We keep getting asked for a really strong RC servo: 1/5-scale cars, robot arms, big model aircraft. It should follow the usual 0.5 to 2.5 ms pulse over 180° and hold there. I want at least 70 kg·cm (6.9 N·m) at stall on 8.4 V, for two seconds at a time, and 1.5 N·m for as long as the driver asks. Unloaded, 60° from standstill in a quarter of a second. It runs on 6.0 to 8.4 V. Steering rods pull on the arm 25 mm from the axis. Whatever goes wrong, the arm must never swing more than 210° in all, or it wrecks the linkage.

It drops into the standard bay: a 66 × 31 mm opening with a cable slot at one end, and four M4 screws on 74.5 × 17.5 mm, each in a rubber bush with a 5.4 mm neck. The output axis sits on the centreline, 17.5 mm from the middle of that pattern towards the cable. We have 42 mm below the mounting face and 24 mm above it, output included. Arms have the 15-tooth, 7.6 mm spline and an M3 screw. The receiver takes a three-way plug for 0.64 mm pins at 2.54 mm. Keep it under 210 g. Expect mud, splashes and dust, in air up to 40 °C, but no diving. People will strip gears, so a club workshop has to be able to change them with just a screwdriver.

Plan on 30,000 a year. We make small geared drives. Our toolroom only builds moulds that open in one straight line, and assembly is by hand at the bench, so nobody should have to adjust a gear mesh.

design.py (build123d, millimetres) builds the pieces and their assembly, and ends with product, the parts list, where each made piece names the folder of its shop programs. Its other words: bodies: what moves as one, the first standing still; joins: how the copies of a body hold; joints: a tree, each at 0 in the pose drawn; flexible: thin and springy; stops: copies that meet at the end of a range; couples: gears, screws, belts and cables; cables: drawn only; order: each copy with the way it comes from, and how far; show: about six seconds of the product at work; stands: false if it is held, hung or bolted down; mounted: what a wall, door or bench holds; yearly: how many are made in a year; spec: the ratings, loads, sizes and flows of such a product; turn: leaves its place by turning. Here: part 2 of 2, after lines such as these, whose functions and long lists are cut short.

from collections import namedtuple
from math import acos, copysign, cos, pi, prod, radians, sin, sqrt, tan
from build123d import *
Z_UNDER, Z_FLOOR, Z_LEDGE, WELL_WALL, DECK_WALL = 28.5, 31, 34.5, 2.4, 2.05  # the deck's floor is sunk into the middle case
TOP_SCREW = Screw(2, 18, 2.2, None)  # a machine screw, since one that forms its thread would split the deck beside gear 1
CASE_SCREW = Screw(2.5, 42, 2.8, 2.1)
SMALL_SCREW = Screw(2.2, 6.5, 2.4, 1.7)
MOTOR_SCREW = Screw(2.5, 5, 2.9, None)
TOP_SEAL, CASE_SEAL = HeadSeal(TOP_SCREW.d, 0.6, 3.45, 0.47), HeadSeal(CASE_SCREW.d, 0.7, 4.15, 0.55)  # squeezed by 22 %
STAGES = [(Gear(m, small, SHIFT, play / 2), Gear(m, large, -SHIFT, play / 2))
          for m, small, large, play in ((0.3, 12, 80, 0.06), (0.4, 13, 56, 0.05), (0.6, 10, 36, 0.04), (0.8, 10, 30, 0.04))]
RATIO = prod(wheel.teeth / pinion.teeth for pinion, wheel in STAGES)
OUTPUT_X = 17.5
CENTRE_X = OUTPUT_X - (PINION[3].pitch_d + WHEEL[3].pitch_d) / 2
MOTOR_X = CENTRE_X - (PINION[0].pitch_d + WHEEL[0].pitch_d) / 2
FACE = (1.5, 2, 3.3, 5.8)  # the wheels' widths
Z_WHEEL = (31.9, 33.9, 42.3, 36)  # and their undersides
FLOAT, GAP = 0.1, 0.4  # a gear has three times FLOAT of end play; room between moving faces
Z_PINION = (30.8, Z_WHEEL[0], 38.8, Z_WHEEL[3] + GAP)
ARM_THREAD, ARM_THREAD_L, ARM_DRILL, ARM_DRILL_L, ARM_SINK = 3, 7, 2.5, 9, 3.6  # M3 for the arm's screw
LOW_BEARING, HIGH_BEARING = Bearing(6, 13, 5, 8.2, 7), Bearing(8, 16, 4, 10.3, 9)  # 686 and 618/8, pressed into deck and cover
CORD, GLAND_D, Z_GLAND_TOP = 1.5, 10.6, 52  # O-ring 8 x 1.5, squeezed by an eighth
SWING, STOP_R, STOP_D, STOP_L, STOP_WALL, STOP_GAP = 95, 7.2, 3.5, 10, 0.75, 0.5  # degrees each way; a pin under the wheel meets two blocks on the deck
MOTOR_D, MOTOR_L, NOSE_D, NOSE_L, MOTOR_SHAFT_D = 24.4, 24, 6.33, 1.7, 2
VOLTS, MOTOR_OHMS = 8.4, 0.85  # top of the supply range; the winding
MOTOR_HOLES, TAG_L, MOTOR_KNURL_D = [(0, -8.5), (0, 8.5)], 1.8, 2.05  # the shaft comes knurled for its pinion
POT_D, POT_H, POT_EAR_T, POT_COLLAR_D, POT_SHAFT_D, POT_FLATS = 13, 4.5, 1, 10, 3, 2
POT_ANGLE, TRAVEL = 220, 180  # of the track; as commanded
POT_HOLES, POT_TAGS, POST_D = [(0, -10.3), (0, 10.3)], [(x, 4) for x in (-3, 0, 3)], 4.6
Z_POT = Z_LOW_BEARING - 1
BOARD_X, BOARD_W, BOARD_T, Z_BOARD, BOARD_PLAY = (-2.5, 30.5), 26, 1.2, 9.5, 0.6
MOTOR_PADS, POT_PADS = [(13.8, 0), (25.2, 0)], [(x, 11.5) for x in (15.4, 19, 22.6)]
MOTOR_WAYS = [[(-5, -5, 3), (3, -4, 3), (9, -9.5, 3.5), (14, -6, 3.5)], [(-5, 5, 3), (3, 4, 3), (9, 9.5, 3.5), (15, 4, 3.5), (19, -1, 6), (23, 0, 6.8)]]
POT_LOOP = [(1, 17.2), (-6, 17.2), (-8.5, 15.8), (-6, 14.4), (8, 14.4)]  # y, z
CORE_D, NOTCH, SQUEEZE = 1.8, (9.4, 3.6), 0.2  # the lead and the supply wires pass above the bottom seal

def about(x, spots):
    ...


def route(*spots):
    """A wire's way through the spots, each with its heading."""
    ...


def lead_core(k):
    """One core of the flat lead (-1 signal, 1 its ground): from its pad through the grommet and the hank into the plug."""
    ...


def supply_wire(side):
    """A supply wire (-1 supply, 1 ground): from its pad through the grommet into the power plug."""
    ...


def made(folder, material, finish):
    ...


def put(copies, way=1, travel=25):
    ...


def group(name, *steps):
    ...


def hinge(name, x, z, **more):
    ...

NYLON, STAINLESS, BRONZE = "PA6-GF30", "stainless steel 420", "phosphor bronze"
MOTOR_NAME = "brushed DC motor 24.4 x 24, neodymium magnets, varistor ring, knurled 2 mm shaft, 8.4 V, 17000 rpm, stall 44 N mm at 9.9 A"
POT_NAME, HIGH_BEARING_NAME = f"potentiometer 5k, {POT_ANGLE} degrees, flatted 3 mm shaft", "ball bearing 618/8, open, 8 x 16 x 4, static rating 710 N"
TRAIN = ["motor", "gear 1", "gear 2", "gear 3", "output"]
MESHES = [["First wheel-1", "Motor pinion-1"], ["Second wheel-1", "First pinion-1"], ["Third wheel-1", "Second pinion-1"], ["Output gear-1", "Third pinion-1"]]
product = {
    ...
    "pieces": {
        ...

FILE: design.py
        "Bottom cover": made("bottom_cover", NYLON, "black plastic"),
        "Middle case": made("middle_case", "aluminium 6063-T6", "#1096fa anodised aluminium"),
        "Label": made("label", "PET", "#2a8ce6 plastic"),
        "Grommet": made("grommet", "rubber NBR", "black rubber"),
        "Motor pinion": made("motor_pinion", "brass C360", "brass"),
        "First wheel": made("first_wheel", STAINLESS, "stainless steel"),

        "First pinion": made("first_pinion", STAINLESS, "stainless steel"),
        "Second wheel": made("second_wheel", STAINLESS, "stainless steel"),
        "Second pinion": made("second_pinion", STAINLESS, "stainless steel"),
        "Third wheel": made("third_wheel", STAINLESS, "stainless steel"),
        "Third pinion": made("third_pinion", STAINLESS, "stainless steel"),
        "Output gear": made("output_gear", STAINLESS, "stainless steel"),
        "Short pin": made("short_pin", "bearing steel 100Cr6", "steel"),
        "Centre pin": made("centre_pin", "bearing steel 100Cr6", "steel"),
        "Bush": made("bush", BRONZE, "bronze"),
        "Cover bush": made("cover_bush", BRONZE, "bronze"),
        "Sensor coupling": {**made("sensor_coupling", "acetal (POM)", "white plastic"), "flexible": True},
        "Seam seal": made("seam_seal", "silicone", "black rubber"),
        "Board": made("board", "FR4", "green"),
        "Motor": {"bought": MOTOR_NAME, "finish": "zinc steel", "material": "steel", "grams": 44,
                  "threads": [{"male": False, "d": MOTOR_SCREW.d, "pitch": 0.45, "from": [x, y, 0], "to": [x, y, -4]} for x, y in MOTOR_HOLES]},
        "Motor shaft": {"bought": MOTOR_NAME, "finish": "steel", "material": "steel", "grams": 1},
        "Potentiometer": {"bought": POT_NAME, "finish": "black plastic", "material": "PBT-GF30", "grams": 2},
        "Potentiometer shaft": {"bought": POT_NAME, "finish": "brass", "material": "brass", "grams": 0.4},
        "Lower bearing inner ring": {"bought": "BEARING 686"},
        "Lower bearing outer ring": {"bought": "BEARING 686"},
        "Upper bearing inner ring": {"bought": HIGH_BEARING_NAME, "finish": "steel", "material": "bearing steel 100Cr6"},
        "Upper bearing outer ring": {"bought": HIGH_BEARING_NAME, "finish": "steel", "material": "bearing steel 100Cr6"},
        "O-ring": {"bought": f"ORING {HIGH_BEARING.bore}x{CORD}", "material": "rubber NBR"},
        "Top screw O-ring": {"bought": f"ORING {TOP_SEAL.bore}x{TOP_SEAL.cord}", "material": "rubber NBR"},
        "Case screw O-ring": {"bought": f"ORING {CASE_SEAL.bore}x{CASE_SEAL.cord}", "material": "rubber NBR"},
        "Stop pin": {"bought": f"spring pin ISO 8752 {STOP_D} x {STOP_L}", "finish": "blackened steel", "material": "spring steel"},
        "Top screw": {"bought": f"ISO7045 M{TOP_SCREW.d}x{TOP_SCREW.length}", "finish": "blackened steel"},
        "Case screw": {"bought": f"TAPPING {CASE_SCREW.d}x{CASE_SCREW.length}", "finish": "blackened steel"},
        "Small screw": {"bought": f"TAPPING {SMALL_SCREW.d}x{SMALL_SCREW.length}"},
        "Motor screw": {"bought": f"ISO7045 M{MOTOR_SCREW.d}x{MOTOR_SCREW.length}"},
        "Plug": {"bought": "three-way servo plug, 2.54 pitch, middle way empty, crimped to its lead", "finish": "black plastic", "material": "PA6", "grams": 0.5},
        "Power plug": {"bought": "two-way polarised power plug, 5 pitch, rated 15 A, soldered to its wires", "finish": "black plastic", "material": "PA6", "grams": 1.2},
        "Cable tie": {"bought": "twist tie, plastic-coated wire", "finish": "black plastic", "material": "PVC", "grams": 0.2},
    },
    "bodies": {
        "frame": ["Gear deck-1"],
        "motor": ["Motor shaft-1", "Motor pinion-1"],
        "gear 1": ["First wheel-1", "First pinion-1"],
        "gear 2": ["Second wheel-1", "Second pinion-1"],
        "gear 3": ["Third wheel-1", "Third pinion-1", "Centre pin-1"],
        "output": ["Output gear-1", "Stop pin-1", "Sensor coupling-1", "Lower bearing inner ring-1", "Upper bearing inner ring-1", "Potentiometer shaft-1"],
    },

    "joins": [
        ["Motor pinion-1", "Motor shaft-1", "press"],
        *[[f"{n} wheel-1", f"{n} pinion-1", "press"] for n in ("First", "Second", "Third")],  # the stub's teeth carry the torque
        ["Centre pin-1", "Third pinion-1", "press"],
        ["Short pin-1", "Bush-2", "press"],
        *[[copy, "Output gear-1", "press"] for copy in ("Stop pin-1", "Sensor coupling-1")],
        *[[copy, "Gear deck-1", "press"] for copy in ("Bush-1", "Bush-2", "Lower bearing outer ring-1")],
        *[[copy, "Top cover-1", "press"] for copy in ("Cover bush-1", "Cover bush-2", "Upper bearing outer ring-1")],
        ["Sensor coupling-1", "Potentiometer shaft-1", "clamp"],  # the jaws take up the play, and slide off with the gear
        *[[f"Motor screw-{n}", "Motor-1", "glue"] for n in (1, 2)],  # thread locker
        ["Label-1", "Top cover-1", "glue"],
    ],
    "joints": [
        hinge("motor", MOTOR_X, Z_UNDER, range=[-SWING * RATIO, SWING * RATIO]),
        hinge("gear 1", CENTRE_X, Z_WHEEL[0]),
        hinge("gear 2", MOTOR_X, Z_PINION[2]),
        hinge("gear 3", CENTRE_X, Z_WHEEL[2]),
        hinge("output", OUTPUT_X, Z_WHEEL[3], range=[-SWING, SWING]),
    ],
    "couples": [{"follows": follower, "drive": driver, "ratio": -pinion.teeth / wheel.teeth, "between": mesh}
                for driver, follower, (pinion, wheel), mesh in zip(TRAIN, TRAIN[1:], STAGES, MESHES)],
    "stops": [{"joint": "output", "at": at, "between": ["Stop pin-1", "Gear deck-1"]} for at in (-SWING, SWING)],

    "cables": [
        *[{"d": CORE_D, "finish": "black plastic", "through": lead_core(k)} for k in (-1, 1)],
        *[{"d": CORE_D, "finish": f"{colour} plastic", "through": supply_wire(side)} for colour, side in (("red", -1), ("black", 1))],
        *[{"d": 1.4, "finish": f"{colour} plastic", "through": route((*tag, Z_UNDER - MOTOR_L - TAG_L + GAP), *way) + [("frame", (*pad, Z_BOARD), (0, 0, 1))]}
          for colour, tag, way, pad in zip(("black", "red"), about(MOTOR_X, MOTOR_HOLES), MOTOR_WAYS, MOTOR_PADS)],
        *[{"d": 0.9, "finish": f"{colour} plastic", "through": route((*tag, Z_POT - POT_H - TAG_L), *[(tag[0], y, z) for y, z in POT_LOOP]) + [("frame", (*pad, Z_BOARD + BOARD_T), (0, 0, -1))]}
          for colour, tag, pad in zip(("red", "white", "black"), about(OUTPUT_X, POT_TAGS), POT_PADS)],
    ],
    "order": [
        group("axle", put("Bush-2"), put("Short pin")),
        put("Gear deck"), put("Bush-1"), put("@axle"), put("Lower bearing inner ring, Lower bearing outer ring"),
        put("Potentiometer, Potentiometer shaft", -1), put("Small screw-1, Small screw-2", -1),
        group("first gear", put("First pinion"), put("First wheel", -1)),
        {"put": ["@first gear"], "turn": {"at": [MOTOR_X + 4.5, 0, Z_WHEEL[0] + FACE[0] / 2], "axis": [0, -1, 0], "angle": 28}, "path": [[4.4, 0, 2.5], [10, 0, 25]]},
        group("motor unit", put("Motor, Motor shaft"), put("Motor pinion")), put("@motor unit", -1), put("Motor screw-1, Motor screw-2"),
        group("second gear", put("Second pinion"), put("Second wheel", -1)), put("@second gear"),
        group("output unit", put("Output gear"), put("Stop pin", -1), put("Sensor coupling", -1)), put("@output unit"),  # the jaws are pressed in line with the pin
        group("third gear", put("Third pinion"), put("Centre pin", -1), put("Third wheel")), put("@third gear"),
        group("top", put("Top cover"), put("Cover bush-1, Cover bush-2", -1), put("O-ring", -1), put("Upper bearing inner ring, Upper bearing outer ring", -1)),
        put("Seam seal-3"), put("@top"), put("Top screw O-ring-1, Top screw O-ring-2"), put("Top screw-1, Top screw-2"),
        put("Seam seal-2", -1, 35), put("Middle case", -1, 35),  # the flashed board is wired and its centre trimmed next; solder, grease and heat paste are no pieces here
        group("bottom", put("Bottom cover"), put("Seam seal-1"), put("Grommet"), put("Board"), put("Small screw-3, Small screw-4")), put("@bottom", -1),
        put("Case screw O-ring-1, Case screw O-ring-2, Case screw O-ring-3, Case screw O-ring-4", -1),
        put("Case screw-1, Case screw-2, Case screw-3, Case screw-4", -1, 50), put("Label"), put("Plug, Power plug, Cable tie"),
    ],
    "show": [{"move": {"motor": angle * RATIO}, "seconds": seconds} for angle, seconds in ((90, 1.5), (-90, 3), (0, 1.5))],
    "stands": False,
    "mounted": ["Top cover-1"],
    "spec": {
        "volts": VOLTS,
        "grams": 180,
        "mates": [["Output gear-1", f"M{ARM_THREAD}"]],
        "work": [{"drive": "motor", "by": "motor", "out": "output", "travel": TRAVEL, "newtons": 6900, "rated": 39}],
        "loads": [{"joint": "output", "newton_metres": 6.9}],
    },
}
